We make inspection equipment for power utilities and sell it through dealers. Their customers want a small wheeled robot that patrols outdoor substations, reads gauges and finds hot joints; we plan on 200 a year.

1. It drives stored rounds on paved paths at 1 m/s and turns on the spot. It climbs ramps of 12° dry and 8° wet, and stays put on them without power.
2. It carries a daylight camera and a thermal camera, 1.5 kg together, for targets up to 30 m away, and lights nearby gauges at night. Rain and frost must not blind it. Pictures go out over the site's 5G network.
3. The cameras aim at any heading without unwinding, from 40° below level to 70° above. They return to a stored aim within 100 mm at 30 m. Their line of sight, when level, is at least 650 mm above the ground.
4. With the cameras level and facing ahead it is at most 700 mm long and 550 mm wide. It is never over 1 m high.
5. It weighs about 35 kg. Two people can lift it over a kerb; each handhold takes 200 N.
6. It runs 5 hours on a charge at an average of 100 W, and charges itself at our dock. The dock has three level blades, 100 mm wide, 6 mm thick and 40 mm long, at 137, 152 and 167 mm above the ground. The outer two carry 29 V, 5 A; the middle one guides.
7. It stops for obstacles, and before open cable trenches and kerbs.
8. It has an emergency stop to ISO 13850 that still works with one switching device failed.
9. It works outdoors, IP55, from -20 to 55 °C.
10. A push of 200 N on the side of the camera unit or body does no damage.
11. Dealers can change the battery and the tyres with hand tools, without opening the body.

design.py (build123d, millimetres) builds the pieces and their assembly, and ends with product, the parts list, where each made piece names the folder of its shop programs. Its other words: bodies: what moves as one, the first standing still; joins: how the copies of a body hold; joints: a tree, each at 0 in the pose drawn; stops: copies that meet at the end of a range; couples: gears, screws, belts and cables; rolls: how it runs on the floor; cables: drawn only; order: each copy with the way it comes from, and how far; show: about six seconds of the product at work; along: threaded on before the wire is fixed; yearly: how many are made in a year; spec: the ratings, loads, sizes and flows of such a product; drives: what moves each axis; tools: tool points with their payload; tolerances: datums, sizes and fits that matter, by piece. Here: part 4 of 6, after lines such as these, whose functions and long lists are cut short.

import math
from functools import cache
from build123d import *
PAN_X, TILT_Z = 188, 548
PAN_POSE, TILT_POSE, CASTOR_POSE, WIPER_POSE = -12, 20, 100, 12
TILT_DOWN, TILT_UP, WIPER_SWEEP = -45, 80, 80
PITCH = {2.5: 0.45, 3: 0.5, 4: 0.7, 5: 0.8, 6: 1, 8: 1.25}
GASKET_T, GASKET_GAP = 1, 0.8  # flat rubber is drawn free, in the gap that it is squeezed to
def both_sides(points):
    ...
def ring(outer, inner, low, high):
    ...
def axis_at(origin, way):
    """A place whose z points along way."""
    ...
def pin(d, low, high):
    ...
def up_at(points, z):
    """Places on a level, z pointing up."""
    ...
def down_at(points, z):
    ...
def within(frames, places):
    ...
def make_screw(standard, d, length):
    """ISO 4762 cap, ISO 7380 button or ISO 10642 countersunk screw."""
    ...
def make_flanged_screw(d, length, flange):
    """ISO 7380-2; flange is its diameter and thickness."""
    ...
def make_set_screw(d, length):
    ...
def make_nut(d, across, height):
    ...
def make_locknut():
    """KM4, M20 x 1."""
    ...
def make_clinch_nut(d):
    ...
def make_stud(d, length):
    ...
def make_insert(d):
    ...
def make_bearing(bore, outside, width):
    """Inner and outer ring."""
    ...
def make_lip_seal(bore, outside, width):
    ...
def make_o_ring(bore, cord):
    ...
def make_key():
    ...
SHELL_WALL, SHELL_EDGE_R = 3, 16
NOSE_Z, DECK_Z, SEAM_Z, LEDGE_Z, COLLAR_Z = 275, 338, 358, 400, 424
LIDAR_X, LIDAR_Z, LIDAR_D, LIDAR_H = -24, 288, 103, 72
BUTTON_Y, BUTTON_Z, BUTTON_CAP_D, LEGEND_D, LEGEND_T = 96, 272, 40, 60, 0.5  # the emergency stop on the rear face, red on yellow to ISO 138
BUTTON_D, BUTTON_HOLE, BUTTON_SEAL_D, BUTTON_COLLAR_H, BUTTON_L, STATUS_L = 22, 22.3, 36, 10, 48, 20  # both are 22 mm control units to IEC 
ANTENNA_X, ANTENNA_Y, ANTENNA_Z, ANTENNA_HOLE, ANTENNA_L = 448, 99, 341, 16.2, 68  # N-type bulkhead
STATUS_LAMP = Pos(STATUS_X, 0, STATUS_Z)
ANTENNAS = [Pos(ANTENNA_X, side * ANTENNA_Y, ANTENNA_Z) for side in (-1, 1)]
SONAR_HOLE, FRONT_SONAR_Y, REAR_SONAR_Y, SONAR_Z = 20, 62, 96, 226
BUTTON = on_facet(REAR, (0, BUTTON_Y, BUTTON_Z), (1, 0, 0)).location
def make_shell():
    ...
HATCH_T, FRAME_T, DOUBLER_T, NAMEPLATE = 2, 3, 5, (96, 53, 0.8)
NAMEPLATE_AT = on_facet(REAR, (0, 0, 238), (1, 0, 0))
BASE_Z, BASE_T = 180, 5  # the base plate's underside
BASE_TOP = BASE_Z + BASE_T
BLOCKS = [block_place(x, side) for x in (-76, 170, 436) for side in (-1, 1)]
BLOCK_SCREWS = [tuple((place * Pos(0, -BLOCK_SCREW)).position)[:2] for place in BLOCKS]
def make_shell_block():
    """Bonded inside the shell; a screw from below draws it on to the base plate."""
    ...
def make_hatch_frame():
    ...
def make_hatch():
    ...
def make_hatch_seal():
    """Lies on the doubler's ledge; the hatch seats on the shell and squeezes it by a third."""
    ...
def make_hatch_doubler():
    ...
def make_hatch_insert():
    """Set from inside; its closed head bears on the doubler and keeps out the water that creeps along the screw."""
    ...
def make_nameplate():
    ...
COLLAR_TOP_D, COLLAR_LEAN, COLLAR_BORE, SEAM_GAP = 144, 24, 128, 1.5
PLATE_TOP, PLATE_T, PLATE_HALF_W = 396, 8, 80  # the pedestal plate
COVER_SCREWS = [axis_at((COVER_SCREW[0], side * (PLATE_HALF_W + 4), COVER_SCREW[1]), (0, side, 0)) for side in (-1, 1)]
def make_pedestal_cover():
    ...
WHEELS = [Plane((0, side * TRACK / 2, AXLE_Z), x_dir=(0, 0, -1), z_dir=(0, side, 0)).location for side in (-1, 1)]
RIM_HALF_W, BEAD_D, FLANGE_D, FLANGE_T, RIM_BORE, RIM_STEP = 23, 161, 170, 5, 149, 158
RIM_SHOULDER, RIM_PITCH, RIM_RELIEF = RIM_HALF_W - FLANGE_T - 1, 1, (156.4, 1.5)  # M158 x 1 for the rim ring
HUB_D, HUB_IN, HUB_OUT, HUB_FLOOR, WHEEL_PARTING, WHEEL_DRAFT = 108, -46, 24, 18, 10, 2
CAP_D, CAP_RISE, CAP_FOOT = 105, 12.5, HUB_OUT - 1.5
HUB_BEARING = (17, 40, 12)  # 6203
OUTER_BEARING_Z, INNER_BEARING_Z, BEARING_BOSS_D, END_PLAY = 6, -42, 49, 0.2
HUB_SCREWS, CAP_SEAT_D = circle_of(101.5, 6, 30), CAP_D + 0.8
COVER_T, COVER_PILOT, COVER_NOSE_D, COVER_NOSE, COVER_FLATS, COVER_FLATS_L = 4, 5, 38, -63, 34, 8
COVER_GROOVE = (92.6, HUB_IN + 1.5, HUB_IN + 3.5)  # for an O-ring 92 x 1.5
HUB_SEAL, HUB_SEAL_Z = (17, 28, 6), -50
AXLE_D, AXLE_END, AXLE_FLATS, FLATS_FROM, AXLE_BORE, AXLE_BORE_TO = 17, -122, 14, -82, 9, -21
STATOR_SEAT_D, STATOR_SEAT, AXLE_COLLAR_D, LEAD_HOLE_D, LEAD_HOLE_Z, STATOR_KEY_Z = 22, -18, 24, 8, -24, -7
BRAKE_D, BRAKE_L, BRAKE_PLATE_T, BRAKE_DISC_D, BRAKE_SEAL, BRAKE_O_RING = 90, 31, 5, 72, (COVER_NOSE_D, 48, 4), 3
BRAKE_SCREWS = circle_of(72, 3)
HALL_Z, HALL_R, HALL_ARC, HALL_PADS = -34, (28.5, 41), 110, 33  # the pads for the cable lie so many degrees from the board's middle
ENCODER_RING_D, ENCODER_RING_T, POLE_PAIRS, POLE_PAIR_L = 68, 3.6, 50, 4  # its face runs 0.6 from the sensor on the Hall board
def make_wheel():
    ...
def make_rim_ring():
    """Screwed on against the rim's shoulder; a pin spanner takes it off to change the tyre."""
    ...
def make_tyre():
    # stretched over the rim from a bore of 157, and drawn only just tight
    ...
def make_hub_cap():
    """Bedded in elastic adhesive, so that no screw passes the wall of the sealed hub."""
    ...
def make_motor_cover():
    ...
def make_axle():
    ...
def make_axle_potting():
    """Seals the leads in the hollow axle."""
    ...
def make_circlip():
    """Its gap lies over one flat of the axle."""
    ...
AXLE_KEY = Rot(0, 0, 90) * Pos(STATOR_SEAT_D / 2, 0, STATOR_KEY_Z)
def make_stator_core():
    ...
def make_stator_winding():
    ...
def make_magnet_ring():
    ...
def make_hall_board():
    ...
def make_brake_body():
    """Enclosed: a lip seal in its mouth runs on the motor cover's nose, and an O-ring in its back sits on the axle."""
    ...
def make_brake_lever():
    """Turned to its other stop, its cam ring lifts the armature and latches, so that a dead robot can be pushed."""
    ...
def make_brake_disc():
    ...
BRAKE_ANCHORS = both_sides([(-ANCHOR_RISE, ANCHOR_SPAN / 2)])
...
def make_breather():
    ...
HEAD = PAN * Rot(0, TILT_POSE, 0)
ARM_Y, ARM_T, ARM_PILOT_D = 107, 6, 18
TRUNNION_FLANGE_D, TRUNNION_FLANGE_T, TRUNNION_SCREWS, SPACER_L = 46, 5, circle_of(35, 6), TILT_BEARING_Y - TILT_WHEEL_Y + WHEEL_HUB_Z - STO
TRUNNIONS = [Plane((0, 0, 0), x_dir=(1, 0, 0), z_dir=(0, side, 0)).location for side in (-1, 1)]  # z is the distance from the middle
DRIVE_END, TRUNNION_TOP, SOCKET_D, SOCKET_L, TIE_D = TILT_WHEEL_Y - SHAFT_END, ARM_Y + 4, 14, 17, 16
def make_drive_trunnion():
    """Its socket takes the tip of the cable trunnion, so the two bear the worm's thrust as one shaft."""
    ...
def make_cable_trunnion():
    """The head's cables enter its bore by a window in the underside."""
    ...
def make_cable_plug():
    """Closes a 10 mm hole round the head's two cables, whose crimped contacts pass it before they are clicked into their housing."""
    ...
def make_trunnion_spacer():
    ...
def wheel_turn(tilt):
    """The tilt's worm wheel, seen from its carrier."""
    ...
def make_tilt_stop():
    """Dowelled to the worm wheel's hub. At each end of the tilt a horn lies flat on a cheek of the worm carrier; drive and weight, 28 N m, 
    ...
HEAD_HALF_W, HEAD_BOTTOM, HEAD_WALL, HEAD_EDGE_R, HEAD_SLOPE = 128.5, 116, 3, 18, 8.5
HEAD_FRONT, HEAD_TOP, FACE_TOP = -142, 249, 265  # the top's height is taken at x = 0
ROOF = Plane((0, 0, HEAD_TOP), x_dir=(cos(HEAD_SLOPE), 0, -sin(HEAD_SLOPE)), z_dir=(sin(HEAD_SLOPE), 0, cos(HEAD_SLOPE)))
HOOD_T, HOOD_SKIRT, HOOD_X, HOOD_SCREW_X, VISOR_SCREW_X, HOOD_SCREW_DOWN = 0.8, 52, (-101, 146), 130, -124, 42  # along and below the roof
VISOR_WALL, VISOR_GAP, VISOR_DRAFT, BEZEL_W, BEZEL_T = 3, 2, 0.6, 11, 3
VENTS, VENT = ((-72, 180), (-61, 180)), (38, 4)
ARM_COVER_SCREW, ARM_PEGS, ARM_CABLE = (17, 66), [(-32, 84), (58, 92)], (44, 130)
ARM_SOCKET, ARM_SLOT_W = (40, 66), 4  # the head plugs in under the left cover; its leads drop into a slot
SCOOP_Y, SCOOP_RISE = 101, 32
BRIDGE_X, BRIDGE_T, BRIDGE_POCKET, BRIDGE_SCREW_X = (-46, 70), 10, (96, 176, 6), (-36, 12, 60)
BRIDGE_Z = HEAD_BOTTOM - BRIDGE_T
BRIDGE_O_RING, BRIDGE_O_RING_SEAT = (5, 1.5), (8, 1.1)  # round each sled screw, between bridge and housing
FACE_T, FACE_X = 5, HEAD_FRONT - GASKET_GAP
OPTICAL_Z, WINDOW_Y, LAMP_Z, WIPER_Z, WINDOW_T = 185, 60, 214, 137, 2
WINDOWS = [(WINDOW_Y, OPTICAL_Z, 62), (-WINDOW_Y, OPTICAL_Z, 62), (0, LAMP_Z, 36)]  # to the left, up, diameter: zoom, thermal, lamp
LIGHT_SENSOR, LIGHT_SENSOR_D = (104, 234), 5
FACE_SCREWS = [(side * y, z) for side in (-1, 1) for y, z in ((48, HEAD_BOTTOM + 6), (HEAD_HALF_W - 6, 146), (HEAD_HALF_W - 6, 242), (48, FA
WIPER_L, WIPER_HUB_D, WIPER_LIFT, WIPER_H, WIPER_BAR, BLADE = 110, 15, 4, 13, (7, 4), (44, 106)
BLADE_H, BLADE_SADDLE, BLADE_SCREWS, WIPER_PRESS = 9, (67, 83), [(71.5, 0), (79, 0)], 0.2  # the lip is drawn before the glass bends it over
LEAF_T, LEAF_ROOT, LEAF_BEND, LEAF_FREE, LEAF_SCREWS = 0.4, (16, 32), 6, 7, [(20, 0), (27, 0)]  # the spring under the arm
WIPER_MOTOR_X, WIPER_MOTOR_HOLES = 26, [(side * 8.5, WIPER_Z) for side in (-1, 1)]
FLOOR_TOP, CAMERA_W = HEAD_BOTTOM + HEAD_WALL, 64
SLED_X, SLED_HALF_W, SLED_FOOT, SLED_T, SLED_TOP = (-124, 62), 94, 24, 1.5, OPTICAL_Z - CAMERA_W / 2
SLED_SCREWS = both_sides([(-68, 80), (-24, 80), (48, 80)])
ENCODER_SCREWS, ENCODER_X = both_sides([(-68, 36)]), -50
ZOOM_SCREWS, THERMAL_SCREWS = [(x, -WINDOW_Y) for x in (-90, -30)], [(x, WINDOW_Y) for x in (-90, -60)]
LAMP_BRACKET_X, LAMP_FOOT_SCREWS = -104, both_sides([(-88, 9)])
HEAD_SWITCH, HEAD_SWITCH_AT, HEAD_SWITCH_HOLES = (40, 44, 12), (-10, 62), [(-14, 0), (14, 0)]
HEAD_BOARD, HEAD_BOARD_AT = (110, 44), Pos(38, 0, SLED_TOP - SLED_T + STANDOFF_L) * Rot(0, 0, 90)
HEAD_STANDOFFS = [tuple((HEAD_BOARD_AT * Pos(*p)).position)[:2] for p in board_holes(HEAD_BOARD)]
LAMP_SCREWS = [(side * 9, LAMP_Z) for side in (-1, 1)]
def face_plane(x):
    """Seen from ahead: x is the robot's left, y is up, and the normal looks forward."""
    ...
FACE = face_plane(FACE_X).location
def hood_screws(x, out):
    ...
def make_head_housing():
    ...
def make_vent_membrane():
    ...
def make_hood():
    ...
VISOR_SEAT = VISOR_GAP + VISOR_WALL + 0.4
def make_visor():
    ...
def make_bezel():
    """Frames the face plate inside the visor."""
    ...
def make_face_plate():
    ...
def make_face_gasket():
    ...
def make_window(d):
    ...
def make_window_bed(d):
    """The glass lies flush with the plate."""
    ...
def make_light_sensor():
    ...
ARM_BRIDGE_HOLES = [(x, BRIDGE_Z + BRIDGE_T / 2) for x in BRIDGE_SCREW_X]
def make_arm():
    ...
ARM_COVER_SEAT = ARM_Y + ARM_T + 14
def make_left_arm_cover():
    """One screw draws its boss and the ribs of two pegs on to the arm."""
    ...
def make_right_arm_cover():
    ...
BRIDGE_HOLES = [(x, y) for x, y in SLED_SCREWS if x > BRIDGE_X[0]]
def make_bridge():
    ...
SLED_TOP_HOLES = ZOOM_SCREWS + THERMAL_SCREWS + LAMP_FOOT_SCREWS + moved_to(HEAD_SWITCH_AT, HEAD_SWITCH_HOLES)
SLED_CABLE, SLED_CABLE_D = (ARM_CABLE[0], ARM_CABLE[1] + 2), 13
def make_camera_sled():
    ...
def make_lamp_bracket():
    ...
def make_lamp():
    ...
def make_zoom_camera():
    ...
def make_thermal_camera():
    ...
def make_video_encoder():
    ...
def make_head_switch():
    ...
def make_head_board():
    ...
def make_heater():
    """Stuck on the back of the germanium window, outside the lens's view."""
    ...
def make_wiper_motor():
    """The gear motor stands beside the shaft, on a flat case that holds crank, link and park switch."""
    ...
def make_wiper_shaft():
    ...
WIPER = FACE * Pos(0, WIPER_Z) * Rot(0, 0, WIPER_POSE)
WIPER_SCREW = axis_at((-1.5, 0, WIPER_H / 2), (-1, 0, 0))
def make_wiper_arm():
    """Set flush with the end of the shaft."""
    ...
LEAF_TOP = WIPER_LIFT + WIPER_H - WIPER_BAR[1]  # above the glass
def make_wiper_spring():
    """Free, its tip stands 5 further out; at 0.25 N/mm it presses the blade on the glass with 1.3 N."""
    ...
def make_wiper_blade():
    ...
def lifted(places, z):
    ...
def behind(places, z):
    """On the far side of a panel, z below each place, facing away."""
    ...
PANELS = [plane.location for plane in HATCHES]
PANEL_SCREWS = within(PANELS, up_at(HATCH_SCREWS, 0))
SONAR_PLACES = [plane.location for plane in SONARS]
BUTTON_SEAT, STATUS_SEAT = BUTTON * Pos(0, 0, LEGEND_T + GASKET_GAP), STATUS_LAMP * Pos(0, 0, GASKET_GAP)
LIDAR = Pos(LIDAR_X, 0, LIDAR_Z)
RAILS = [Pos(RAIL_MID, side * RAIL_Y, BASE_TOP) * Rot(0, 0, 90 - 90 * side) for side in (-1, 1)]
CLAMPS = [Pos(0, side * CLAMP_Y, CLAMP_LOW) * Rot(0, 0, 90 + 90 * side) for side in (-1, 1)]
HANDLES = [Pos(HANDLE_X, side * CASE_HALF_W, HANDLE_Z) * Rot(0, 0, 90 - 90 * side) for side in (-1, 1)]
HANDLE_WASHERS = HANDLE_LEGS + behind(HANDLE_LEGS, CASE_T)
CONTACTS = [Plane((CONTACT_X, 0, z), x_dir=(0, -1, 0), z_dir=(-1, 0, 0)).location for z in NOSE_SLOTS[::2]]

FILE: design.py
CASTOR_WHEELS = within(FORKS, [CASTOR_AXLE])
FUSES = [Plane((x, -TRAY_HALF_W, FUSE_Z), x_dir=(1, 0, 0), z_dir=(0, -1, 0)).location for x in FUSE_X]
FUSE_SCREWS = within(FUSES, up_at(FUSE_HOLES, 0))
TRAY_TOP, CASE_FLOOR = TRAY_Z + TRAY_T, CASE_Z + CASE_T
WHEEL_TURNS = (-PAN_POSE, wheel_turn(TILT_POSE))  # each worm wheel, seen from its carrier
WORM_WHEELS = [drive * Rot(0, 0, turn) for drive, turn in zip(DRIVES, WHEEL_TURNS)]
TILT_STOP = WORM_WHEELS[1] * Pos(0, 0, WHEEL_HUB_Z - STOP_T)
WORMS = [drive * along_worm(0) * Rot(0, 0, WHEEL_TEETH * turn) for drive, turn in zip(DRIVES, WHEEL_TURNS)]
MOTORS = within(DRIVES, [along_worm(CARRIER_HALF_L, BELT_CENTRES)])
MOTOR_PLATES = within(DRIVES, [MOTOR_PLATE_AT])
WORM_BEARINGS = within(DRIVES, [along_worm(WORM_FAR - WORM_BEARING[2]), along_worm(WORM_NEAR)])
WORM_PULLEYS, MOTOR_PULLEYS = lifted(WORMS, PULLEY_Y), lifted(MOTORS, PULLEY_Y - CARRIER_HALF_L)
HUB_BEARINGS = within(WHEELS, [Pos(0, 0, OUTER_BEARING_Z), Pos(0, 0, INNER_BEARING_Z)])
PAN_BEARINGS = [PAN * Pos(0, 0, z) for z in PAN_BEARING_Z]
TILT_SIDES, HEAD_SIDES = within([PAN], TRUNNIONS), within([HEAD], TRUNNIONS)
ARMS = [HEAD * Plane.XZ.offset(y).location for y in (ARM_Y, -ARM_Y - ARM_T)]
SIDES = (-1, 1)
HEAD_FACE, HEAD_WIPER = HEAD * FACE, HEAD * WIPER
WIPER_FOOT, WIPER_ARM = HEAD_WIPER * Pos(0, 0, FACE_T), HEAD_WIPER * Pos(0, 0, FACE_T + WIPER_LIFT)
WINDOW_PLACES = [HEAD_FACE * Pos(x, y, FACE_T - WINDOW_T) for x, y, _ in WINDOWS]
BRAKES = [wheel * Rot(0, 0, -120 * side) for wheel, side in zip(WHEELS, SIDES)]  # both levers point forward
DROP_SENSORS, TAIL_SENSORS = within(DROP_BRACKETS, [DROP_SENSOR]), down_at(DROP_ASTERN, BASE_Z)
LUGS = [Plane((CONTACT_X + NOSE_WALL + SLEEVE_FLANGE[1], side * CONTACT_SCREW_Y, z), x_dir=(0, -side, 0), z_dir=(1, 0, 0)).location for side, z in zip(SIDES, NOSE_SLOTS[::2])]
LUG_SCREWS = [place * Pos(0, 0, SLEEVE_FLANGE[1] + lugs * LUG_T) for place, lugs in zip(CONTACT_SCREWS, (1, 0, 0, 1))]
CHARGE_SOCKET = Plane((CHARGE_SOCKET_X, CASE_HALF_W, CHARGE_SOCKET_Z), x_dir=(1, 0, 0), z_dir=(0, 1, 0)).location
CARRIER_DOWEL_PLACES = within([PAN], down_at(CARRIER_DOWELS, PAN_SEAT) + [on_side(x, z, PAN_HALF_W) for x, z in TILT_CARRIER_DOWELS])
RAIL_SOCKETS = [Plane((x, RAIL_Y + RAIL_T, BASE_TOP + HARNESS_Z), x_dir=(-1, 0, 0), z_dir=(0, 1, 0)).location for x in HARNESS_X]
RAIL_KINDS = [HARNESS, HARNESS, COUPLER, COAX, COAX]
HARNESS_SOCKETS = [*RAIL_SOCKETS[:2], DRIVES[0] * Plane((FORK_SOCKET[0], -CARRIER_HALF_L - LEAD_FORK_T, FORK_SOCKET[1]), x_dir=(0, 0, 1), z_dir=(0, -1, 0)).location]
HEAD_SOCKET = ARMS[0] * Pos(*ARM_SOCKET, ARM_T)
PACK = Pos(CASE_MID, BATTERY_Y, CASE_FLOOR + BATTERY_PAD_T)
SEALED_PLUGS = [HEAD_SOCKET * HEAD_PLUG, PACK * INLET]
FAN_SEAT = Pos(*FAN_AT, BASE_Z - GASKET_GAP)
CABLE_PLUGS = within(HEAD_SIDES[:1], [Pos(0, 0, TRUNNION_TOP), Pos(*ARM_CABLE, SCOOP_Y)])
LAMP_FACE = HEAD * face_plane(LAMP_BRACKET_X).location

if __name__ == "__main__":
    hub_inner, hub_outer = make_bearing(*HUB_BEARING)
    pan_inner, pan_outer = make_bearing(*PAN_BEARING)
    tilt_inner, tilt_outer = make_bearing(*TILT_BEARING)
    worm_inner, worm_outer = make_bearing(*WORM_BEARING)

    def at(places, piece):
        return [place * piece for place in places]

    assembly = Compound(children=[
        Pos(0, 0, BASE_Z) * make_base_plate(),  # Base plate-1
        *at(RAILS, make_side_rail()),  # Side rail
        *at(up_at(RAIL_SCREWS + CASE_SCREWS, BASE_TOP + RAIL_T), make_clinch_nut(5)),  # Rail nut
        *at(down_at(RAIL_SCREWS, BASE_Z), make_screw(4762, 5, 12)),  # Rail screw
        *at(CLAMPS, make_axle_clamp()),  # Axle clamp
        *at(up_at(CLAMP_SCREWS, BASE_TOP), make_screw(4762, 6, 16)),  # Clamp screw
        *at(up_at(both_sides([(0, CLAMP_Y)]), CLAMP_LOW - CLAMP_GAP - CLAMP_CAP_T), make_clamp_cap()),  # Clamp cap
        *at(down_at(CLAMP_SCREWS, CLAMP_LOW - CLAMP_GAP - CLAMP_CAP_T), make_screw(4762, 6, 20)),  # Clamp cap screw
        *at(WHEELS, make_axle()),  # Axle
        *at(WHEELS, make_circlip()),  # Axle circlip
        *at(within(WHEELS, [AXLE_KEY]), make_key()),  # Stator key
        *at(WHEELS, make_stator_core()),  # Hub motor stator
        *at(WHEELS, make_stator_winding()),  # Hub motor winding
        *at(within(WHEELS, [Pos(0, 0, HALL_Z) * Rot(0, 0, -90 - HALL_PADS) * Rot(180, 0, 0)]), make_hall_board()),  # Hall board
        *at(WHEELS, make_wheel()),  # Wheel
        *at(WHEELS, make_magnet_ring()),  # Hub motor rotor
        *at(HUB_BEARINGS, hub_inner),  # Hub bearing inner
        *at(HUB_BEARINGS, hub_outer),  # Hub bearing outer
        *at(WHEELS, make_tyre()),  # Tyre
        *at(lifted(WHEELS, RIM_SHOULDER), make_rim_ring()),  # Rim ring
        *at(lifted(WHEELS, CAP_FOOT), make_hub_cap()),  # Hub cap
        *at(WHEELS, make_motor_cover()),  # Motor cover
        *at(lifted(WHEELS, sum(COVER_GROOVE[1:]) / 2), make_o_ring(COVER_GROOVE[0] - 0.3, 1.5)),  # Cover O-ring
        *at(lifted(WHEELS, HUB_SEAL_Z), make_lip_seal(*HUB_SEAL)),  # Axle seal
        *at(lifted(WHEELS, HUB_IN + COVER_PILOT), ring(ENCODER_RING_D, BEARING_BOSS_D - 0.9, 0, ENCODER_RING_T)),  # Wheel encoder ring
        *at(within(WHEELS, down_at(HUB_SCREWS, HUB_IN - COVER_T)), make_screw(4762, 3, 10)),  # Motor cover screw
        *at(BRAKES, make_brake_body()),  # Brake
        *at(BRAKES, make_brake_lever()),  # Brake lever
        *at(behind(WHEELS, -FLATS_FROM - BRAKE_L), make_lip_seal(*BRAKE_SEAL)),  # Brake seal
        *at(lifted(WHEELS, FLATS_FROM + 2), make_o_ring(AXLE_D - 0.6, BRAKE_O_RING)),  # Brake O-ring
        *at(WHEELS, make_brake_disc()),  # Brake disc
        *at(lifted(WHEELS, FLATS_FROM - BRAKE_PLATE_T), make_brake_plate()),  # Brake plate
        *at(within(WHEELS, down_at(BRAKE_SCREWS, FLATS_FROM - BRAKE_PLATE_T)), make_screw(4762, 4, 12)),  # Brake screw
        *at(within(WHEELS, up_at(BRAKE_ANCHORS, FLATS_FROM)), make_screw(10642, 6, 16)),  # Brake plate screw
        *at(CASTORS, make_castor_plate()),  # Castor plate
        *at(FORKS, make_castor_fork()),  # Castor fork
        *at(within(CASTOR_WHEELS, CASTOR_CAPS), make_castor_cap()),  # Castor cap
        *at(CASTOR_WHEELS, make_castor_wheel()),  # Castor wheel
        *at(CASTOR_WHEELS, make_castor_tread()),  # Castor tread
        *at(down_at(CASTOR_STUDS, BASE_TOP), make_stud(STUD_D, STUD_L)),  # Castor stud
        *at(down_at(CASTOR_STUDS, BASE_Z - CASTOR_PLATE[2]), make_nut(STUD_D, 13, 6.8)),  # Castor nut
        *at(up_at(POSTS, BASE_TOP), make_pedestal_post()),  # Pedestal post
        *at(down_at(POSTS, BASE_Z), make_flanged_screw(6, 16, (13.6, 1.2))),  # Post foot screw
        Pos(PAN_X, 0, PLATE_TOP - PLATE_T) * make_pedestal_plate(),  # Pedestal plate-1
        *at(up_at(POSTS, PLATE_TOP), make_screw(10642, 6, 20)),  # Post head screw
        *at(up_at(LIDAR_FEET, BASE_TOP), make_lidar_post()),  # Lidar post
        *at(down_at(LIDAR_FEET, BASE_Z), make_screw(4762, 4, 12)),  # Lidar foot screw
        LIDAR * Pos(0, 0, -LIDAR_PLATE_T) * make_lidar_plate(),  # Lidar plate-1
        *at(up_at(LIDAR_FEET, LIDAR_Z), make_screw(10642, 4, 12)),  # Lidar plate screw
        *at(within([LIDAR], up_at(LIDAR_DOWELS, -LIDAR_PLATE_T)), pin(4, 0, 10)),  # Lidar dowel
        LIDAR * make_lidar_base(),  # Lidar-1
        LIDAR * make_lidar_window(),  # Lidar window-1
        LIDAR * make_lidar_cap(),  # Lidar cap-1
        LIDAR * make_lidar_plug(),  # Lidar plug-1
        behind([LIDAR], LIDAR_PLATE_T)[0] * make_lidar_screw(),  # Lidar screw-1
        Pos(*WHEEL_DRIVE_AT, BASE_TOP) * make_wheel_drive(),  # Wheel drive-1
        Pos(*CONTACTOR_AT, BASE_TOP) * make_contactor(),  # Contactor-1
        Pos(*PRECHARGE_AT, BASE_TOP) * make_precharge_unit(),  # Precharge unit-1
        Pos(*RELAY_AT, BASE_TOP) * make_safety_relay(),  # Safety relay-1
        Pos(*SPEAKER_AT, BASE_TOP) * make_speaker(),  # Speaker-1
        Pos(*BATTERY_SOCKET_AT, BASE_TOP) * make_battery_socket(),  # Battery socket-1
        *at(HARNESS_SOCKETS, make_line_socket(HARNESS)),  # Harness socket
        *at(HARNESS_SOCKETS, make_line_plug(HARNESS)),  # Harness plug
        RAIL_SOCKETS[2] * make_line_socket(COUPLER),  # Ethernet coupler-1
        RAIL_SOCKETS[2] * make_line_plug(COUPLER),  # Ethernet plug-1
        *at(RAIL_SOCKETS[3:], make_line_socket(COAX)),  # Antenna socket
        *at(RAIL_SOCKETS[3:], make_line_plug(COAX)),  # Antenna plug
        HEAD_SOCKET * make_head_socket(),  # Head socket-1
        SEALED_PLUGS[0] * make_sealed_plug(),  # Head plug-1
        SEALED_PLUGS[1] * make_sealed_plug(),  # Charge plug-1
        *at(lifted(SEALED_PLUGS, sum(PLUG_GROOVE[1:]) / 2), make_o_ring(PLUG_GROOVE[0] - 0.3, 1.5)),  # Plug O-ring

        *at(up_at(UNIT_SCREWS, BASE_TOP + 3), make_screw(4762, 4, 8)),  # Unit screw
        FAN_SEAT * make_fan(),  # Fan-1
        *at(within([FAN_SEAT], up_at(FAN_HOLES, FAN[2])), make_screw(4762, 4, 20)),  # Fan screw
        FAN_SEAT * Pos(0, 0, -FAN_PLATE_T) * make_fan_plate(),  # Fan plate-1
        FAN_SEAT * make_fan_gasket(),  # Fan gasket-1
        *at(within([FAN_SEAT], down_at(FAN_HOLES, -FAN_PLATE_T)), make_clinch_nut(4)),  # Fan nut
        *at(within([FAN_SEAT], down_at(FAN_EARS, -FAN_PLATE_T)), make_screw(7380, 4, 8)),  # Fan plate screw
        down_at([SWITCH_AT], BASE_Z)[0] * make_main_switch(),  # Main switch-1
        Pos(*SWITCH_AT, BASE_TOP) * make_nut(22, 27, 4),  # Switch nut-1
        down_at([RESET_AT], BASE_Z)[0] * make_reset_button(),  # Reset button-1
        Pos(*RESET_AT, BASE_TOP) * make_nut(RESET_D, 19, 4),  # Reset nut-1
        *at(DROP_BRACKETS, make_drop_bracket()),  # Drop bracket
        *at(down_at(DROP_SCREWS, BASE_Z - DROP_T), make_clinch_nut(4)),  # Drop bracket nut
        *at(up_at(DROP_SCREWS, BASE_TOP), make_screw(4762, 4, 10)),  # Drop bracket screw
        *at(DROP_SENSORS + TAIL_SENSORS, make_drop_sensor()),  # Drop sensor
        *at(behind(DROP_SENSORS, DROP_T) + behind(TAIL_SENSORS, BASE_T), make_nut(18, 22, 4)),  # Drop sensor nut
        *at(up_at(STANDOFFS, BASE_Z) + within([HEAD], up_at(HEAD_STANDOFFS, SLED_TOP - SLED_T)), ring(STANDOFF_D, 3, 0, STANDOFF_L)),  # Standoff
        Pos(*POWER_BOARD_AT, BOARD_Z) * make_power_board(),  # Power board-1
        Pos(*MOTION_BOARD_AT, BOARD_Z) * make_motion_board(),  # Motion board-1
        *at(up_at(STANDOFFS, BOARD_Z + 1.6) + within([HEAD * HEAD_BOARD_AT], up_at(board_holes(HEAD_BOARD), 1.6)), make_screw(4762, 3, 6)),  # Board screw
        *at(up_at(TRAY_MOUNTS, BASE_TOP), make_rubber_mount()),  # Tray mount
        Pos(TRAY_X, 0, TRAY_Z) * make_tray(),  # Electronics tray-1
        *at(up_at(TRAY_MOUNTS, TRAY_TOP), make_screw(4762, 4, 8)),  # Tray screw
        FUSES[0] * make_fuse_holder(),  # Main fuse-1
        FUSES[1] * make_fuse_holder(),  # Auxiliary fuse-1
        *at(behind(FUSE_SCREWS, TRAY_T), make_clinch_nut(4)),  # Tray nut
        *at(lifted(FUSE_SCREWS, 3), make_screw(4762, 4, 8)),  # Fuse screw
        Pos(*COMPUTER_AT, TRAY_TOP) * make_computer(),  # Computer-1
        Pos(*ETHERNET_AT, TRAY_TOP) * make_ethernet_switch(),  # Ethernet switch-1
        Pos(*RADIO_AT, TRAY_TOP) * make_radio(),  # 5G terminal-1
        *at(down_at(TRAY_SCREWS, TRAY_Z), make_screw(7380, 4, 8)),  # Device screw
        Location() * make_charging_nose(),  # Charging nose-1
        *at(CONTACTS, make_charging_contact()),  # Charging contact
        *at(CONTACT_SCREWS, make_contact_sleeve()),  # Contact sleeve
        *at(LUGS, make_lug()),  # Contact lug
        *at(LUG_SCREWS, make_screw(4762, 3, 10)),  # Contact screw
        *at(up_at(NOSE_SCREWS, BASE_Z), make_insert(4)),  # Nose insert
        *at(up_at(NOSE_SCREWS, BASE_TOP), make_screw(4762, 4, 12)),  # Nose screw
        Pos(CASE_MID, 0, CASE_Z) * make_battery_case(),  # Battery case-1
        CHARGE_SOCKET * make_charge_socket(),  # Charge socket-1
        behind([CHARGE_SOCKET], CASE_T)[0] * make_nut(CHARGE_SOCKET_D, 19, 4),  # Charge socket nut-1
        *at(down_at(CASE_SCREWS, BASE_Z - CASE_T), make_screw(4762, 5, 12)),  # Case screw
        *at(HANDLES, make_handle()),  # Handle
        *at(HANDLE_WASHERS, ring(24, 8.4, 0, HANDLE_WASHER_T)),  # Handle washer
        *at(lifted(HANDLE_WASHERS, HANDLE_WASHER_T), make_nut(HANDLE_D, 13, 6.8)),  # Handle nut
        PACK * Pos(0, 0, -BATTERY_PAD_T) * make_battery_pad(),  # Battery pad-1
        PACK * make_battery(),  # Battery-1
        *at(down_at(BATTERY_SCREWS, CASE_Z), make_screw(7380, 5, 10)),  # Battery screw
        Pos(PAN_X, 0, BASE_Z) * make_battery_seal(),  # Battery seal-1
        Pos(*OUTLET_AT, BASE_Z - 3) * make_air_filter(),  # Air filter-1
        FAN_SEAT * Pos(0, 0, -FAN_PLATE_T - 3) * make_fan_filter(),  # Fan filter-1
        *at(up_at(CABLE_HOLES[:2], BASE_TOP), make_membrane_grommet(WHEEL_LEAD_HOLES)),  # Wheel lead grommet
        Pos(*CABLE_HOLES[2], BASE_TOP) * make_membrane_grommet(CHARGE_LEAD_HOLES),  # Charge lead grommet-1
        *at(WHEELS, make_axle_potting()),  # Axle potting
        *at(within(WHEELS, [axis_at((0, -AXLE_COLLAR_D / 2 - 0.5, LEAD_HOLE_Z), (0, -1, 0))]), make_bush(LEAD_HOLE_D, 8, 0)),  # Lead bush
        HEAD * on_side(*ARM_CABLE, -ARM_Y - ARM_T) * make_bush(SHAFT_BORE, ARM_T),  # Cable bush-1
        *at(CABLE_PLUGS, make_cable_plug()),  # Cable plug
        HEAD * on_side(*SLED_CABLE, -SLED_HALF_W + SLED_T) * Rot(180, 0, 0) * make_bush(SLED_CABLE_D, SLED_T + 1),  # Sled grommet-1
        Location() * make_skirt_seal(),  # Skirt seal-1
        LIDAR * Pos(0, 0, -LIDAR_PLATE_T) * make_lidar_seal(),  # Lidar seal-1
        Location() * make_seam_seal(),  # Seam seal-1
        Pos(PAN_X, 0, COLLAR_Z) * ring(COLLAR_BORE, PAN_BASE_D - 2, -SHELL_WALL, 0),  # Collar seal-1
        Location() * make_shell(),  # Body shell-1
        *at(BLOCKS, make_shell_block()),  # Shell block
        *at(down_at(BLOCK_SCREWS, BASE_TOP), make_insert(4)),  # Block insert
        *at(down_at(BLOCK_SCREWS, BASE_Z), make_screw(4762, 4, 12)),  # Shell screw
        *at(PANELS, make_hatch_frame()),  # Hatch frame
        *at(lifted(PANELS, -SHELL_WALL), make_hatch_seal()),  # Hatch seal
        *at(PANELS, make_hatch()),  # Hatch
        *at(lifted(PANELS, -SHELL_WALL - DOUBLER_T), make_hatch_doubler()),  # Hatch doubler
        *at(lifted(PANEL_SCREWS, -SHELL_WALL), make_hatch_insert()),  # Hatch insert
        *at(lifted(PANEL_SCREWS, HATCH_T), make_screw(7380, 3, 10)),  # Hatch screw
        NAMEPLATE_AT.location * make_nameplate(),  # Nameplate-1
        *at(SONAR_PLACES, make_sealing_washer(25, SONAR_HOLE)),  # Sonar seal
        *at(lifted(SONAR_PLACES, GASKET_GAP), make_sonar()),  # Sonar
        *at(behind(SONAR_PLACES, SHELL_WALL), make_nut(SONAR_HOLE - 0.2, 24, 4)),  # Sonar nut
        BUTTON * make_legend_plate(),  # Legend plate-1
        BUTTON * Pos(0, 0, LEGEND_T) * make_sealing_washer(BUTTON_SEAL_D, BUTTON_HOLE),  # Button seal-1
        BUTTON_SEAT * make_stop_button(),  # Stop button-1
        BUTTON_SEAT * make_stop_button_cap(),  # Stop button cap-1
        behind([BUTTON], SHELL_WALL)[0] * make_nut(BUTTON_D, 27, 4),  # Button nut-1
        STATUS_LAMP * make_sealing_washer(BUTTON_SEAL_D, BUTTON_HOLE),  # Status lamp seal-1
        STATUS_SEAT * make_status_lamp(),  # Status lamp-1
        STATUS_SEAT * make_status_lamp_dome(),  # Status lamp dome-1
        behind([STATUS_LAMP], SHELL_WALL)[0] * make_nut(BUTTON_D, 27, 4),  # Status lamp nut-1
        *at(ANTENNAS, make_sealing_washer(21, ANTENNA_HOLE)),  # Antenna seal
        *at(lifted(ANTENNAS, GASKET_GAP), make_antenna_base()),  # Antenna base
        *at(lifted(ANTENNAS, GASKET_GAP), make_antenna_stub()),  # Antenna stub
        *at(behind(ANTENNAS, SHELL_WALL), make_nut(16, 19, 4)),  # Antenna nut
        Location() * make_pedestal_cover(),  # Pedestal cover-1
        *at(COVER_SCREWS, make_screw(7380, 4, 12)),  # Pedestal cover screw
        PAN_FOOT * make_pan_base(),  # Pan base-1
        *at(down_at(moved_to((PAN_X, 0), PAN_BOLTS), PLATE_TOP - PLATE_T), make_screw(4762, 6, 20)),  # Pan base screw
        PAN_FOOT * make_pan_spindle(),  # Pan spindle-1
        *at(within([PAN_FOOT], down_at(SPINDLE_SCREWS, SPIGOT_Z)), make_screw(4762, 4, 16)),  # Spindle screw
        PAN_FOOT * Pos(0, 0, SPINDLE_FOOT) * make_slip_ring(),  # Slip ring-1
        PAN * Pos(0, 0, SPINDLE_FOOT) * make_slip_ring_rotor(),  # Slip ring rotor-1
        PAN * make_lead_tube(),  # Lead tube-1
        DRIVES[0] * make_lead_fork(),  # Lead fork-1
        *at([DRIVES[0] * on_side(x, z, -CARRIER_HALF_L - LEAD_FORK_T) for x, z in FORK_SCREWS], make_screw(7380, 3, 8)),  # Lead fork screw
        *at(within([PAN_FOOT], down_at(SLIP_RING_SCREWS, SPINDLE_FOOT - SLIP_RING_FLANGE[1])), make_screw(4762, 3, 8)),  # Slip ring screw
        PAN * make_pan_hub(),  # Pan hub-1
        *at(within([PAN], down_at(PAN_HUB_SCREWS, PAN_SEAT - PAN_FLANGE_T)), make_screw(4762, 4, 16)),  # Pan hub screw
        PAN * Pos(0, 0, sum(RIM_SEAL_GROOVE[1:]) / 2) * make_o_ring(RIM_SEAL_GROOVE[0] - 0.2, 2),  # Pan O-ring-1
        *at(PAN_BEARINGS, pan_inner),  # Pan bearing inner
        *at(PAN_BEARINGS, pan_outer),  # Pan bearing outer
        PAN_FOOT * Pos(0, 0, PAN_BEARING_Z[1] - BEARING_SPACER_L) * make_bearing_spacer(),  # Bearing spacer-1
        PAN * Pos(0, 0, PAN_HUB_Z[0] + 1) * make_lip_seal(*PAN_SEAL),  # Pan seal-1
        PAN * make_pan_housing(),  # Pan housing-1
        PAN * on_side(*BREATHER, -PAN_HALF_W) * make_breather(),  # Breather-1
        PAN * SEAM.location * make_pan_gasket(),  # Pan gasket-1
        PAN * make_pan_cover(),  # Pan cover-1
        *at(within([PAN * SEAM.location], up_at(SEAM_SCREWS, COVER_SEAT)), make_screw(4762, 4, 16)),  # Pan cover screw
        PAN * PT_BOARD_AT.location * make_pan_tilt_board(),  # Pan-tilt board-1
        *at(within([PAN], HEAT_BOSSES), pin(HEAT_BOSS_D, 0, GASKET_T)),  # Thermal pad
        *at(lifted(within([PAN], PT_BOARD_SCREWS), 1.6), make_screw(4762, 3, 6)),  # Pan-tilt board screw
        *at(WORM_WHEELS, make_worm_wheel()),  # Worm wheel
        *at(within(WORM_WHEELS, [Pos(SHAFT_D / 2, 0, SHAFT_KEY_Z)]), make_key()),  # Wheel key
        *at(WORM_WHEELS, make_encoder_disc()),  # Encoder disc
        *at(lifted(WORM_WHEELS, ENCODER_TOP), make_locknut()),  # Locknut
        *at(DRIVES, make_worm_carrier()),  # Worm carrier
        *at(within([PAN], down_at(CARRIER_SCREWS, PAN_SEAT) + [on_side(x, z, PAN_HALF_W - 1) for x, z in TILT_CARRIER_SCREWS]), make_screw(7380, 5, 16)),  # Carrier screw
        *at(lifted(CARRIER_DOWEL_PLACES, -DOWEL_L), pin(DOWEL_D, 0, DOWEL_L)),  # Carrier dowel
        *at(WORMS, make_worm()),  # Worm
        *at(WORM_BEARINGS, worm_inner),  # Worm bearing inner
        *at(WORM_BEARINGS, worm_outer),  # Worm bearing outer
        *at(lifted(MOTOR_PLATES, -WORM_SHIM), ring(WORM_BEARING[1] - 0.2, 18, 0, WORM_SHIM)),  # Worm shim
        *at(MOTOR_PLATES, make_motor_plate()),  # Motor plate
        *at(within(MOTOR_PLATES, up_at(MOTOR_PLATE_HOLES, MOTOR_PLATE_T)), make_screw(7380, 3, 8)),  # Motor plate screw
        *at(MOTORS, make_stepper()),  # Stepper motor
        *at(MOTORS, make_stepper_rotor()),  # Stepper rotor
        *at(MOTOR_PULLEYS, make_pulley(PULLEY_TEETH[0], 5)),  # Motor pulley
        *at(WORM_PULLEYS, make_pulley(PULLEY_TEETH[1], 8)),  # Worm pulley
        *at(lifted(within(MOTOR_PULLEYS, [PULLEY_SCREW]), 2 + 5) + lifted(within(WORM_PULLEYS, [PULLEY_SCREW]), 3.5 + 5), make_set_screw(3, 5)),  # Pulley screw
        *at(lifted(MOTOR_PLATES, PULLEY_Y - CARRIER_HALF_L + 1.05), make_belt()),  # Belt
        *at(DRIVES, make_read_head()),  # Encoder read head
        *at(within(DRIVES, up_at(READ_HEAD_SCREWS, CARRIER_R + 2)), make_screw(4762, 3, 6)),  # Read head screw
        *at(lifted(TILT_SIDES, TILT_BEARING_Y), tilt_inner),  # Tilt bearing inner
        *at(lifted(TILT_SIDES, TILT_BEARING_Y), tilt_outer),  # Tilt bearing outer
        *at(behind(lifted(TILT_SIDES, TILT_BOSS_Y), 0.2), make_lip_seal(*TILT_SEAL)),  # Tilt seal
        HEAD_SIDES[0] * make_cable_trunnion(),  # Cable trunnion-1
        HEAD_SIDES[1] * make_drive_trunnion(),  # Drive trunnion-1
        HEAD_SIDES[1] * Pos(0, 0, TILT_BEARING_Y - SPACER_L) * make_trunnion_spacer(),  # Trunnion spacer-1
        TILT_STOP * make_tilt_stop(),  # Tilt stop-1
        *at(within([TILT_STOP], up_at(STOP_DOWELS, 0)), pin(DOWEL_D, 0, STOP_DOWEL_L)),  # Tilt stop dowel
        *at(ARMS, make_arm()),  # Tilt arm
        *at(within(HEAD_SIDES, up_at(TRUNNION_SCREWS, ARM_Y + ARM_T)), make_screw(4762, 4, 10)),  # Trunnion screw
        HEAD * Pos(0, 0, BRIDGE_Z) * make_bridge(),  # Bridge-1
        *at(within([HEAD], up_at(BRIDGE_HOLES, HEAD_BOTTOM - BRIDGE_O_RING_SEAT[1] / 2)), make_o_ring(*BRIDGE_O_RING)),  # Bridge O-ring
        *at([HEAD * on_side(x, z, side * (ARM_Y + ARM_T)) for side in SIDES for x, z in ARM_BRIDGE_HOLES], make_screw(4762, 5, 16)),  # Bridge screw
        HEAD * make_left_arm_cover(),  # Left arm cover-1
        HEAD * make_right_arm_cover(),  # Right arm cover-1
        *at([HEAD * on_side(*ARM_COVER_SCREW, side * ARM_COVER_SEAT) for side in SIDES], make_screw(4762, 4, 20)),  # Arm cover screw
        HEAD * make_head_housing(),  # Head housing-1
        *at([HEAD * Plane((sum(x for x, _ in VENTS) / 2, side * (HEAD_HALF_W - HEAD_WALL), VENTS[0][1]), (1, 0, 0), (0, -side, 0)).location for side in SIDES], make_vent_membrane()),  # Vent membrane
        HEAD * ROOF.location * make_hood(),  # Hood-1
        *at(within([HEAD], hood_screws(HOOD_SCREW_X, HOOD_T)), make_screw(7380, 3, 8)),  # Hood screw
        HEAD * make_visor(),  # Visor-1
        *at(within([HEAD], hood_screws(VISOR_SCREW_X, VISOR_SEAT)), make_screw(10642, 3, 10)),  # Visor screw
        HEAD * face_plane(HEAD_FRONT).location * make_face_gasket(),  # Face gasket-1
        HEAD_FACE * make_face_plate(),  # Face plate-1
        HEAD_FACE * Pos(0, 0, FACE_T) * make_bezel(),  # Bezel-1
        *at(within([HEAD_FACE], up_at(FACE_SCREWS, FACE_T + BEZEL_T)), make_screw(10642, 3, 16)),  # Face screw
        *at(within([HEAD_FACE], up_at(WIPER_MOTOR_HOLES, FACE_T)), make_screw(10642, 3, 10)),  # Wiper motor screw
        WINDOW_PLACES[0] * make_window(WINDOWS[0][2]),  # Zoom window-1

        WINDOW_PLACES[1] * make_window(WINDOWS[1][2]),  # Thermal window-1
        WINDOW_PLACES[2] * make_window(WINDOWS[2][2]),  # Lamp window-1
        *at(WINDOW_PLACES[:2], make_window_bed(WINDOWS[0][2])),  # Window bed
        WINDOW_PLACES[2] * make_window_bed(WINDOWS[2][2]),  # Lamp window bed-1
        HEAD_FACE * Pos(*LIGHT_SENSOR) * make_light_sensor(),  # Light sensor-1
        HEAD_FACE * Pos(0, WIPER_Z) * make_wiper_motor(),  # Wiper motor-1
        HEAD_WIPER * make_wiper_shaft(),  # Wiper shaft-1
        HEAD_WIPER * Pos(0, 0, 3) * make_o_ring(3.8, 1.5),  # Wiper O-ring-1
        WIPER_ARM * make_wiper_arm(),  # Wiper arm-1
        WIPER_ARM * WIPER_SCREW * Pos(0, 0, 5) * make_set_screw(3, 5),  # Wiper screw-1
        WIPER_FOOT * make_wiper_blade(),  # Wiper blade-1
        WIPER_FOOT * make_wiper_spring(),  # Wiper spring-1
        *at(within([WIPER_FOOT], up_at(BLADE_SCREWS, BLADE_H + LEAF_T) + down_at(LEAF_SCREWS, LEAF_TOP - LEAF_T)), make_screw(7380, 2.5, 4)),  # Blade screw
        HEAD * make_camera_sled(),  # Camera sled-1
        *at(within([HEAD], up_at(SLED_SCREWS, FLOOR_TOP + SLED_T) + up_at(LAMP_FOOT_SCREWS, SLED_TOP + SLED_T)), make_clinch_nut(4)),  # Sled nut
        *at(within([HEAD], down_at(BRIDGE_HOLES, BRIDGE_Z + BRIDGE_POCKET[2])), make_screw(7380, 4, 12)),  # Sled screw
        *at(within([HEAD], down_at(SLED_SCREWS[:2] + ENCODER_SCREWS, HEAD_BOTTOM)), make_screw(7380, 4, 8)),  # Floor screw
        HEAD * Pos(ENCODER_X, 0, FLOOR_TOP) * make_video_encoder(),  # Video encoder-1
        HEAD * make_zoom_camera(),  # Zoom camera-1
        HEAD * make_thermal_camera(),  # Thermal camera-1
        HEAD * Pos(*HEAD_SWITCH_AT, SLED_TOP) * make_head_switch(),  # Head Ethernet switch-1
        WINDOW_PLACES[1] * make_heater(),  # Demister-1
        HEAD * HEAD_BOARD_AT * make_head_board(),  # Head board-1
        HEAD * make_lamp_bracket(),  # Lamp bracket-1
        LAMP_FACE * Pos(0, LAMP_Z) * make_lamp(),  # Lamp-1
        *at(within([HEAD], down_at(SLED_TOP_HOLES, SLED_TOP - SLED_T)), make_screw(7380, 4, 6)),  # Camera screw
        *at(within([LAMP_FACE], down_at(LAMP_SCREWS, -SLED_T)), make_screw(7380, 4, 8)),  # Lamp screw
    ])


# ---------------------------------------------------------------- the product
def n(piece, first=1, last=None, step=1):
    """Names of the copies first to last."""
    return [f"{piece}-{k}" for k in range(first, (last or first) + 1, step)]


def of(k, *pieces):
    """The k-th set of copies; a piece is a name, or (name, copies in a set)."""
    counted = [(piece, 1) if isinstance(piece, str) else piece for piece in pieces]
    return [name for piece, count in counted for name in n(piece, (k - 1) * count + 1, k * count)]


def point(frame, x=0, y=0, z=0):
    return [round(v, 3) for v in (frame * Pos(x, y, z)).position]


def way(frame, x=0, y=0, z=1):
    return [round(v, 6) for v in (frame * Pos(x, y, z)).position - frame.position]


HERE = Location()


def put(copies, frame=HERE, direction=(0, 0, 1), travel=60):
    return {"put": copies, "from": way(frame, *direction), "travel": travel}


def put_along(copies, frame, *moves):
    return {"put": copies, "path": [way(frame, *move) for move in moves]}


def group(name, first, *steps):
    return {"group": name, "steps": [{"put": first}, *steps]}


def hinge(name, on, moves, frame, **more):
    return {"name": name, "type": "hinge", "on": on, "moves": moves, "at": point(frame), "axis": way(frame), **more}


def made(name, material, finish, **more):
    return {name: {"folder": name.lower().replace(" ", "_").replace("-", "_"), "material": material, "finish": finish, **more}}


def bought(name, what, finish=None, grams=None, **more):
    return {name: {"bought": what, **({"finish": finish} if finish else {}), **({"grams": grams} if grams else {}), **more}}


def standard(what, *names, **more):
    return {name: {"bought": what, "finish": "stainless steel", **more} for name in names}


def screws(kind, lock, **sizes):
    return {f"{use} screw": {"bought": f"{kind} {size}, {lock}", "finish": "stainless steel"} for size, uses in sizes.items() for use in uses}


def tapped(places, d, depth, pitch=None):
    """Female threads that run down from each place."""
    return [{"male": False, "d": d, "pitch": pitch or PITCH[d], "from": point(place), "to": point(place, z=-depth)} for place in places]


def male(d, pitch, start, end):
    return [{"male": True, "d": d, "pitch": pitch, "from": [0, 0, start], "to": [0, 0, end]}]


def panel_nut(name, d, pitch):
    return bought(name, f"panel nut M{d:.0f}x{pitch}", "nickel", material="brass", threads=tapped([Pos(0, 0, 4)], d, 4, pitch))


WHITE, WHITE_ASA, BLUE, BLACK, DARK = "#f2f2ef paint", "#f2f2ef plastic", "#0d45c8 plastic", "black plastic", "#1c1d20 paint"
ALU, SHEET, STAINLESS = "aluminium 6061-T6", "aluminium 5052-H32", "stainless steel 304"
LOCKED, PATCHED = "thread lock", "nylon locking patch"  # both also seal a tapped hole; the patch is for screws in plastics, which liquid lock would crack
SEALING = "self-sealing head, thread lock"  # in the walls of the sealed housings; the ring under the head is left out
CASTOR = "swivel castor 125 mm, sealed races, sprung stem, 80 kg, plate 95 x 70"
HUB_MOTOR = "frameless outer-rotor BLDC motor 24 V 250 W, 27 slots, 30 poles, 8 N m, with Hall sensors and winding thermistor"
BRAKE = "enclosed spring-applied brake 24 V 12 W, 10 N m, IP65, with latching hand release and its switch"
WORM_GREASE = "run in with its mate, in polyglycol gear grease NLGI 1, -40 to 120 C"
STEPPER = "NEMA 17 closed-loop stepper motor 24 V 1.7 A, 0.55 N m, with 1000-line encoder"
SCANNER = "16-beam lidar 12 V 8 W, 100 m, IP67"
SLIP_RING = "flanged capsule slip ring 22 mm with a flatted rotor stub, 2 x 5 A and 100 Mbit Ethernet and RS-485"
WIPER_MOTOR = f"self-parking camera wiper drive 12 V 4 W, 0.4 N m: geared DC motor 150:1 with a crank for {WIPER_SWEEP} degrees, park switch and suppression"
STOP = "emergency stop button 22 mm, red 40 mm mushroom head, latching, pull to release, two positive-opening NC contacts 24 V 3 A, IP65"
STATUS = "three-colour LED dome lamp on a 22 mm stem, 24 V 1 W, for 18 to 30 V, IP65, with four-core lead and keyed plug"
ANTENNA = "5G stub antenna, 68 mm high, on an N-type bulkhead"
SEALED = "IP67 overmoulded, keyed and latching round"

PIECES = {
    **made("Body shell", "ASA", WHITE_ASA), **made("Shell block", "ASA", "white plastic"), **made("Pedestal cover", "ASA", WHITE_ASA),
    **made("Hatch frame", "ASA", "#c8141e plastic"), **made("Hatch", SHEET, WHITE),
    **made("Hatch doubler", "ASA", "white plastic"), **made("Nameplate", STAINLESS, "stainless steel"),
    **made("Base plate", ALU, "aluminium"), **made("Side rail", SHEET, "aluminium"), **made("Axle clamp", ALU, "aluminium"), **made("Clamp cap", ALU, "aluminium"),
    **made("Pedestal post", ALU, "aluminium"), **made("Pedestal plate", ALU, "aluminium"), **made("Lidar post", ALU, "aluminium"), **made("Lidar plate", ALU, "aluminium"),
    **made("Battery case", SHEET, "#b9b7b0 paint"), **made("Battery pad", "rubber EPDM", "black rubber"), **made("Electronics tray", SHEET, "aluminium"),
    **made("Handle", STAINLESS, "stainless steel", threads=[{"male": True, "d": HANDLE_D, "pitch": PITCH[HANDLE_D], "from": [side * HANDLE_W / 2, -HANDLE_IN, 0], "to": [side * HANDLE_W / 2, HANDLE_THREAD, 0]} for side in SIDES]),
    **made("Charging nose", "ASA", WHITE_ASA), **made("Charging contact", "copper", "gold"), **made("Drop bracket", SHEET, "black anodised aluminium"), **made("Lidar seal", "foam", "black foam"),
    **made("Fan plate", SHEET, "aluminium"), **made("Fan gasket", "rubber EPDM", "black rubber"),
    **made("Axle", "alloy steel 42CrMo4", "zinc steel"), **made("Wheel", "aluminium A356", DARK, threads=male(RIM_STEP, RIM_PITCH, RIM_HALF_W, RIM_SHOULDER + RIM_RELIEF[1])),
    **made("Rim ring", ALU, "aluminium", threads=tapped([Pos(0, 0, FLANGE_T + 1)], RIM_STEP, FLANGE_T + 1, RIM_PITCH)), **made("Hub cap", "ASA", WHITE_ASA),
    **made("Motor cover", ALU, "black anodised aluminium"), **made("Brake plate", ALU, "aluminium"),
    **made("Pan base", ALU, "black anodised aluminium"), **made("Pan spindle", "aluminium 7075-T6", "dark grey anodised aluminium", threads=male(20, 1, SPINDLE_TOP, PAN_WHEEL_Z + SHAFT_THREAD)),
    **made("Pan hub", ALU, "black anodised aluminium"), **made("Pan housing", "aluminium A356", WHITE), **made("Pan cover", "aluminium A356", WHITE), **made("Pan gasket", "rubber EPDM", "black rubber"),
    **made("Bearing spacer", "stainless steel 303", "stainless steel"), **made("Lead tube", "PA12", "white plastic"), **made("Lead fork", SHEET, "aluminium"),
    **made("Worm carrier", ALU, "aluminium"), **made("Motor plate", ALU, "aluminium"),
    **made("Drive trunnion", "stainless steel 303", "stainless steel", threads=male(20, 1, DRIVE_END, TILT_WHEEL_Y - SHAFT_THREAD)),
    **made("Cable trunnion", "stainless steel 303", "stainless steel"),
    **made("Trunnion spacer", "stainless steel 303", "stainless steel"), **made("Tilt stop", ALU, "aluminium"), **made("Tilt arm", ALU, "aluminium"), **made("Bridge", ALU, WHITE),
    **made("Left arm cover", "ASA", WHITE_ASA), **made("Right arm cover", "ASA", WHITE_ASA), **made("Head housing", "aluminium A356", WHITE), **made("Hood", SHEET, WHITE), **made("Visor", "ASA", "#6d7074 plastic"),
    **made("Bezel", SHEET, "#85888c paint"),
    **made("Face plate", ALU, "#10141f paint"), **made("Face gasket", "rubber EPDM", "black rubber"), **made("Wiper arm", ALU, "aluminium"),
    **made("Camera sled", SHEET, "aluminium"), **made("Lamp bracket", SHEET, "aluminium"), **made("Wiper spring", "stainless spring steel 301", "stainless steel", flexible=True),
    **made("Hall board", "FR4", "green"), **made("Power board", "FR4", "green"), **made("Motion board", "FR4", "green"), **made("Pan-tilt board", "FR4", "green"), **made("Head board", "FR4", "green"),

    **bought("Tyre", "solid foam-cored tyre 10 x 2.25 inch", "#1b1b1b rubber", 1000, material="rubber"),
    **bought("Hub motor stator", HUB_MOTOR, "steel", 720, material="steel"), **bought("Hub motor winding", HUB_MOTOR, "copper", 260, material="copper"),
    **bought("Hub motor rotor", HUB_MOTOR, "nickel", 370, material="steel"),
    **bought("Wheel encoder ring", f"magnetic encoder ring 68 x 48, {POLE_PAIRS} pole pairs of {POLE_PAIR_L} mm on its face", "dark grey plastic", 22),
    **bought("Axle potting", "polyurethane potting resin", BLACK, 1),
    **bought("Brake", BRAKE, "zinc steel", 760, material="steel", threads=tapped(down_at(BRAKE_SCREWS, FLATS_FROM), 4, 9)), **bought("Brake disc", BRAKE, "brown plastic", 60),
    **bought("Brake lever", BRAKE, "blackened steel", 30, material="steel"),
    **bought("Worm wheel", f"throated worm wheel, module {MODULE}, {WHEEL_TEETH} teeth, centrifugally cast CuSn12, {WORM_GREASE}", "bronze", material="phosphor bronze"),
    **bought("Worm", f"ground worm shaft, module {MODULE}, one start, case-hardened to 58 HRC, with finished ends, {WORM_GREASE}", "steel", material="case-hardening steel 16MnCr5"),
    **bought("Castor plate", CASTOR, "#0b2f8a paint", 330, material="steel"), **bought("Castor fork", CASTOR, BLUE, 330), **bought("Castor cap", CASTOR, "#6cc4f2 plastic", 4),
    **bought("Castor wheel", CASTOR, BLUE, 190), **bought("Castor tread", CASTOR, "#38383a rubber", 140),
    **bought("Lidar", SCANNER, "aluminium", 480, material="aluminium", threads=tapped([Rot(180, 0, 0)], 6.35, 9, 1.27)), **bought("Lidar window", SCANNER, "#141c30 plastic", 220),
    **bought("Lidar cap", SCANNER, "aluminium", 110), **bought("Lidar plug", SCANNER, BLACK, 20),
    **bought("Lidar screw", f"socket cap screw 1/4-20 x 1/2, {LOCKED}", "stainless steel", material="stainless steel", threads=male(6.35, 1.27, 0, -12.7)),
    **bought("Battery", "self-heating LiFePO4 battery 25.6 V 25 Ah, 50 A, IP67, with protection board, thermistor, fused charge port with a sealed inlet, CAN and drawer plug", "#23466e plastic", 5900,
             threads=tapped(down_at(BATTERY_HOLES, 0), 5, 10)),
    **bought("Battery socket", "floating drawer connector socket, 2 x 75 A and 6 x 10 A", BLACK, 60),
    **bought("Charge socket", "panel socket M16, two poles, 32 V 10 A, IP67, with potted lead and tethered rubber cap", BLACK, 20, threads=male(CHARGE_SOCKET_D, 1, 0, -8)), **panel_nut("Charge socket nut", CHARGE_SOCKET_D, 1),
    **bought("Harness socket", "keyed wire-to-wire socket, ten crimp contacts of 5 A, with push-in clip", BLACK, 4), **bought("Harness plug", "keyed wire-to-wire plug, ten crimp contacts of 5 A", BLACK, 3),
    **bought("Ethernet coupler", "shielded RJ45 coupler with push-in clip", BLACK, 9), **bought("Ethernet plug", "shielded RJ45 plug with boot", BLACK, 3),
    **bought("Antenna socket", "FAKRA coaxial line socket, 50 ohm, 6 GHz, with push-in clip", BLACK, 4), **bought("Antenna plug", "FAKRA coaxial plug, 50 ohm, 6 GHz", BLACK, 3),
    **bought("Head socket", f"{SEALED} socket, two contacts of 5 A and four for 100 Mbit Ethernet, with push-in clip", BLACK, 7),
    **bought("Head plug", f"{SEALED} plug, two contacts of 5 A and four for 100 Mbit Ethernet", BLACK, 5), **bought("Charge plug", f"{SEALED} plug, two contacts of 10 A", BLACK, 5),
    **bought("Wheel drive", "two-channel BLDC driver 24 V, 2 x 15 A, 30 A peak, CAN, two-channel safe torque off, two brake outputs with a supply input of their own, thermistor inputs", DARK, 430, material="aluminium"),
    **bought("Contactor", "DC contactor 24 V 50 A with mirror contact and coil suppression", BLACK, 160), **bought("Main fuse", "MIDI fuse 40 A 32 V in its holder", BLACK, 45),
    **bought("Auxiliary fuse", "blade fuse 10 A 32 V in its holder", BLACK, 35),
    **bought("Precharge unit", "contactor precharge unit 24 V, 10 ohm, fused, with a coil output that closes at 2 V across the contacts", BLACK, 45),
    **bought("Safety relay", "two-channel safety relay 24 V 2 W, four contacts of 6 A, with monitored reset and feedback loop", "yellow plastic", 140),
    **bought("Reset button", "push button M16, one NO contact 24 V 2 A, IP67, with panel seal", "blue plastic", 10, threads=male(RESET_D, 1, 0, -14)), **panel_nut("Reset nut", RESET_D, 1),
    **bought("Speaker", "waterproof speaker 8 ohm 3 W with microphone", BLACK, 55),
    **bought("Fan", "fan 12 V 1 W, 50 x 15, with a socket on its frame", BLACK, 30),
    **bought("Main switch", "rotary battery switch 32 V 50 A, IP65", "red plastic", 60, threads=male(22, 1, 0, -14)), **panel_nut("Switch nut", 22, 1),
    **bought("Drop sensor", "infrared time-of-flight drop sensor M18, 1 m, 10 ms, 12 V 0.3 W, IP67 with its panel seal", BLACK, 30, threads=male(18, 1, 0, -30)), **panel_nut("Drop sensor nut", 18, 1),
    **bought("Sonar", "ultrasonic sensor M20, 12 V 0.3 W", "#e9e9e6 plastic", 15, threads=male(SONAR_HOLE - 0.2, 1, 0, -14)), **panel_nut("Sonar nut", SONAR_HOLE - 0.2, 1),
    **bought("Stop button", STOP, "yellow plastic", 70, threads=male(BUTTON_D, 1, 0, -14)), **bought("Stop button cap", STOP, "#c8141e plastic", 20), **panel_nut("Button nut", BUTTON_D, 1),
    **bought("Legend plate", "self-adhesive plain yellow legend plate 60 x 22.3, weatherproof", "yellow plastic", 2),
    **bought("Status lamp", STATUS, BLACK, 60, threads=male(BUTTON_D, 1, 0, -14)), **bought("Status lamp dome", STATUS, "#4fc25a plastic", 20), **panel_nut("Status lamp nut", BUTTON_D, 1),
    **bought("Antenna base", ANTENNA, "nickel", 60, material="brass", threads=male(16, 1, 0, -14)), **bought("Antenna stub", ANTENNA, BLACK, 15), **panel_nut("Antenna nut", 16, 1),
    **bought("Computer", "fanless computer 15 to 36 V 25 W, with four high-side digital outputs of 100 mA", "#3a3d42 paint", 950, material="aluminium", threads=tapped(down_at(COMPUTER_HOLES, 0), 4, 8)),
    **bought("Ethernet switch", "five-port Ethernet switch 12 V 3 W", "#2d4f7c paint", 190, threads=tapped(down_at(BOX_HOLES, 0), 4, 8)),
    **bought("5G terminal", "5G terminal 12 V 6 W with two antenna sockets", "#8b8e92 paint", 230, threads=tapped(down_at(BOX_HOLES, 0), 4, 8)),
    **bought("Tray mount", "vibration mount 15 x 20, M4 stud and M4 socket", "black rubber", 8, threads=male(4, 0.7, 0, -BASE_T) + tapped([Pos(0, 0, MOUNT_H)], 4, 8)),
    **bought("Slip ring", SLIP_RING, BLACK, 25), **bought("Slip ring rotor", SLIP_RING, "gold", 12),
    **bought("Stepper motor", STEPPER, DARK, 330, material="steel", threads=tapped(up_at(MOTOR_HOLES, 0), 3, 6)), **bought("Stepper rotor", STEPPER, "steel", 80, material="steel"),
    **bought("Motor pulley", "GT2 pulley 16 teeth, 5 mm bore", "aluminium", material="aluminium", threads=tapped([PULLEY_SCREW * Pos(0, 0, 8)], 3, 5.5)),
    **bought("Worm pulley", "GT2 pulley 40 teeth, 8 mm bore", "aluminium", material="aluminium", threads=tapped([PULLEY_SCREW * Pos(0, 0, 9.5)], 3, 5.5)),
    **bought("Belt", "GT2 toothed belt 154 x 9", "black rubber", 2, material="rubber"),
    **bought("Encoder disc", "absolute magnetic encoder ring 49 x 20, 17 bit", "dark grey paint", 45, material="stainless steel"),
    **bought("Encoder read head", "absolute encoder read head 5 V, 17 bit, SSI on RS-422, ride height 0.1 to 0.5", "green plastic", 8),
    **bought("Breather", "screw-in breather vent M6, IP67", BLACK, 1, threads=male(6, 1, 0, -7)),
    **bought("Locknut", "bearing locknut KM4, M20x1, self-locking", "steel", material="steel", threads=tapped([Pos(0, 0, 6)], 20, 6, 1)),
    **bought("Zoom camera", "30x zoom block camera, 1080p on LVDS, VISCA serial control, 12 V 5 W", DARK, 420, threads=tapped(down_at(ZOOM_SCREWS, SLED_TOP), 4, 8)),
    **bought("Thermal camera", "radiometric network thermal camera module 640 x 480, 25 mm lens, Ethernet, 12 V 3 W", DARK, 300, threads=tapped(down_at(THERMAL_SCREWS, SLED_TOP), 4, 8)),
    **bought("Video encoder", "network video encoder for a zoom block, 24 V 4 W, with LVDS input, VISCA serial port, three relay outputs and a day-night input", "#8b8e92 paint", 90,
             threads=tapped(down_at(moved_to((-ENCODER_X, 0), ENCODER_SCREWS), 0), 4, 8)),
    **bought("Head Ethernet switch", "three-port embedded 100 Mbit Ethernet switch 12 V 1 W", "#2d4f7c paint", 22, threads=tapped(down_at(HEAD_SWITCH_HOLES, 0), 4, 8)),
    **bought("Demister", "self-adhesive PTC foil ring heater 53 x 45, 24 V 6 W, 50 C, with thermostat and thermal fuse", "black plastic", 1), **bought("Light sensor", "potted day-night light sensor 5 mm", "#d8dde2 plastic", 1),
    **bought("Lamp", "LED spot lamp 12 V 3 W", "aluminium", 45, material="aluminium", threads=tapped(down_at([(x, 0) for x, _ in LAMP_SCREWS], 0), 4, 8)),
    **bought("Zoom window", "ITO-heated coated glass window 62 x 2, 24 V 6 W, with thermostat and thermal fuse", "clear", material="glass"), **bought("Lamp window", "glass window 36 x 2", "clear", material="glass"),
    **bought("Thermal window", "coated germanium window 62 x 2", "#44587a paint", 32, material="glass"),
    **{name: {"bought": "neutral-cure silicone sealant", "finish": "black rubber", "material": "silicone"} for name in ("Window bed", "Lamp window bed")},
    **bought("Thermal pad", "self-adhesive thermal gap pad 16 x 1, 5 W/m K", "grey rubber", material="silicone"),
    **bought("Contact sleeve", "flanged brass sleeve 5 x 3.2 x 5.5, tinned", "nickel", material="brass"), **bought("Contact lug", "tinned ring terminal M3, 1.5 mm2", "nickel", material="copper"),
    **bought("Vent membrane", "self-adhesive ePTFE vent membrane 24 x 43", "grey plastic", 1),
    **bought("Wiper motor", WIPER_MOTOR, "steel", 90, material="steel", threads=tapped(up_at(moved_to((0, -WIPER_Z), WIPER_MOTOR_HOLES), 0), 3, 6)), **bought("Wiper shaft", WIPER_MOTOR, "steel", 5, material="steel"),
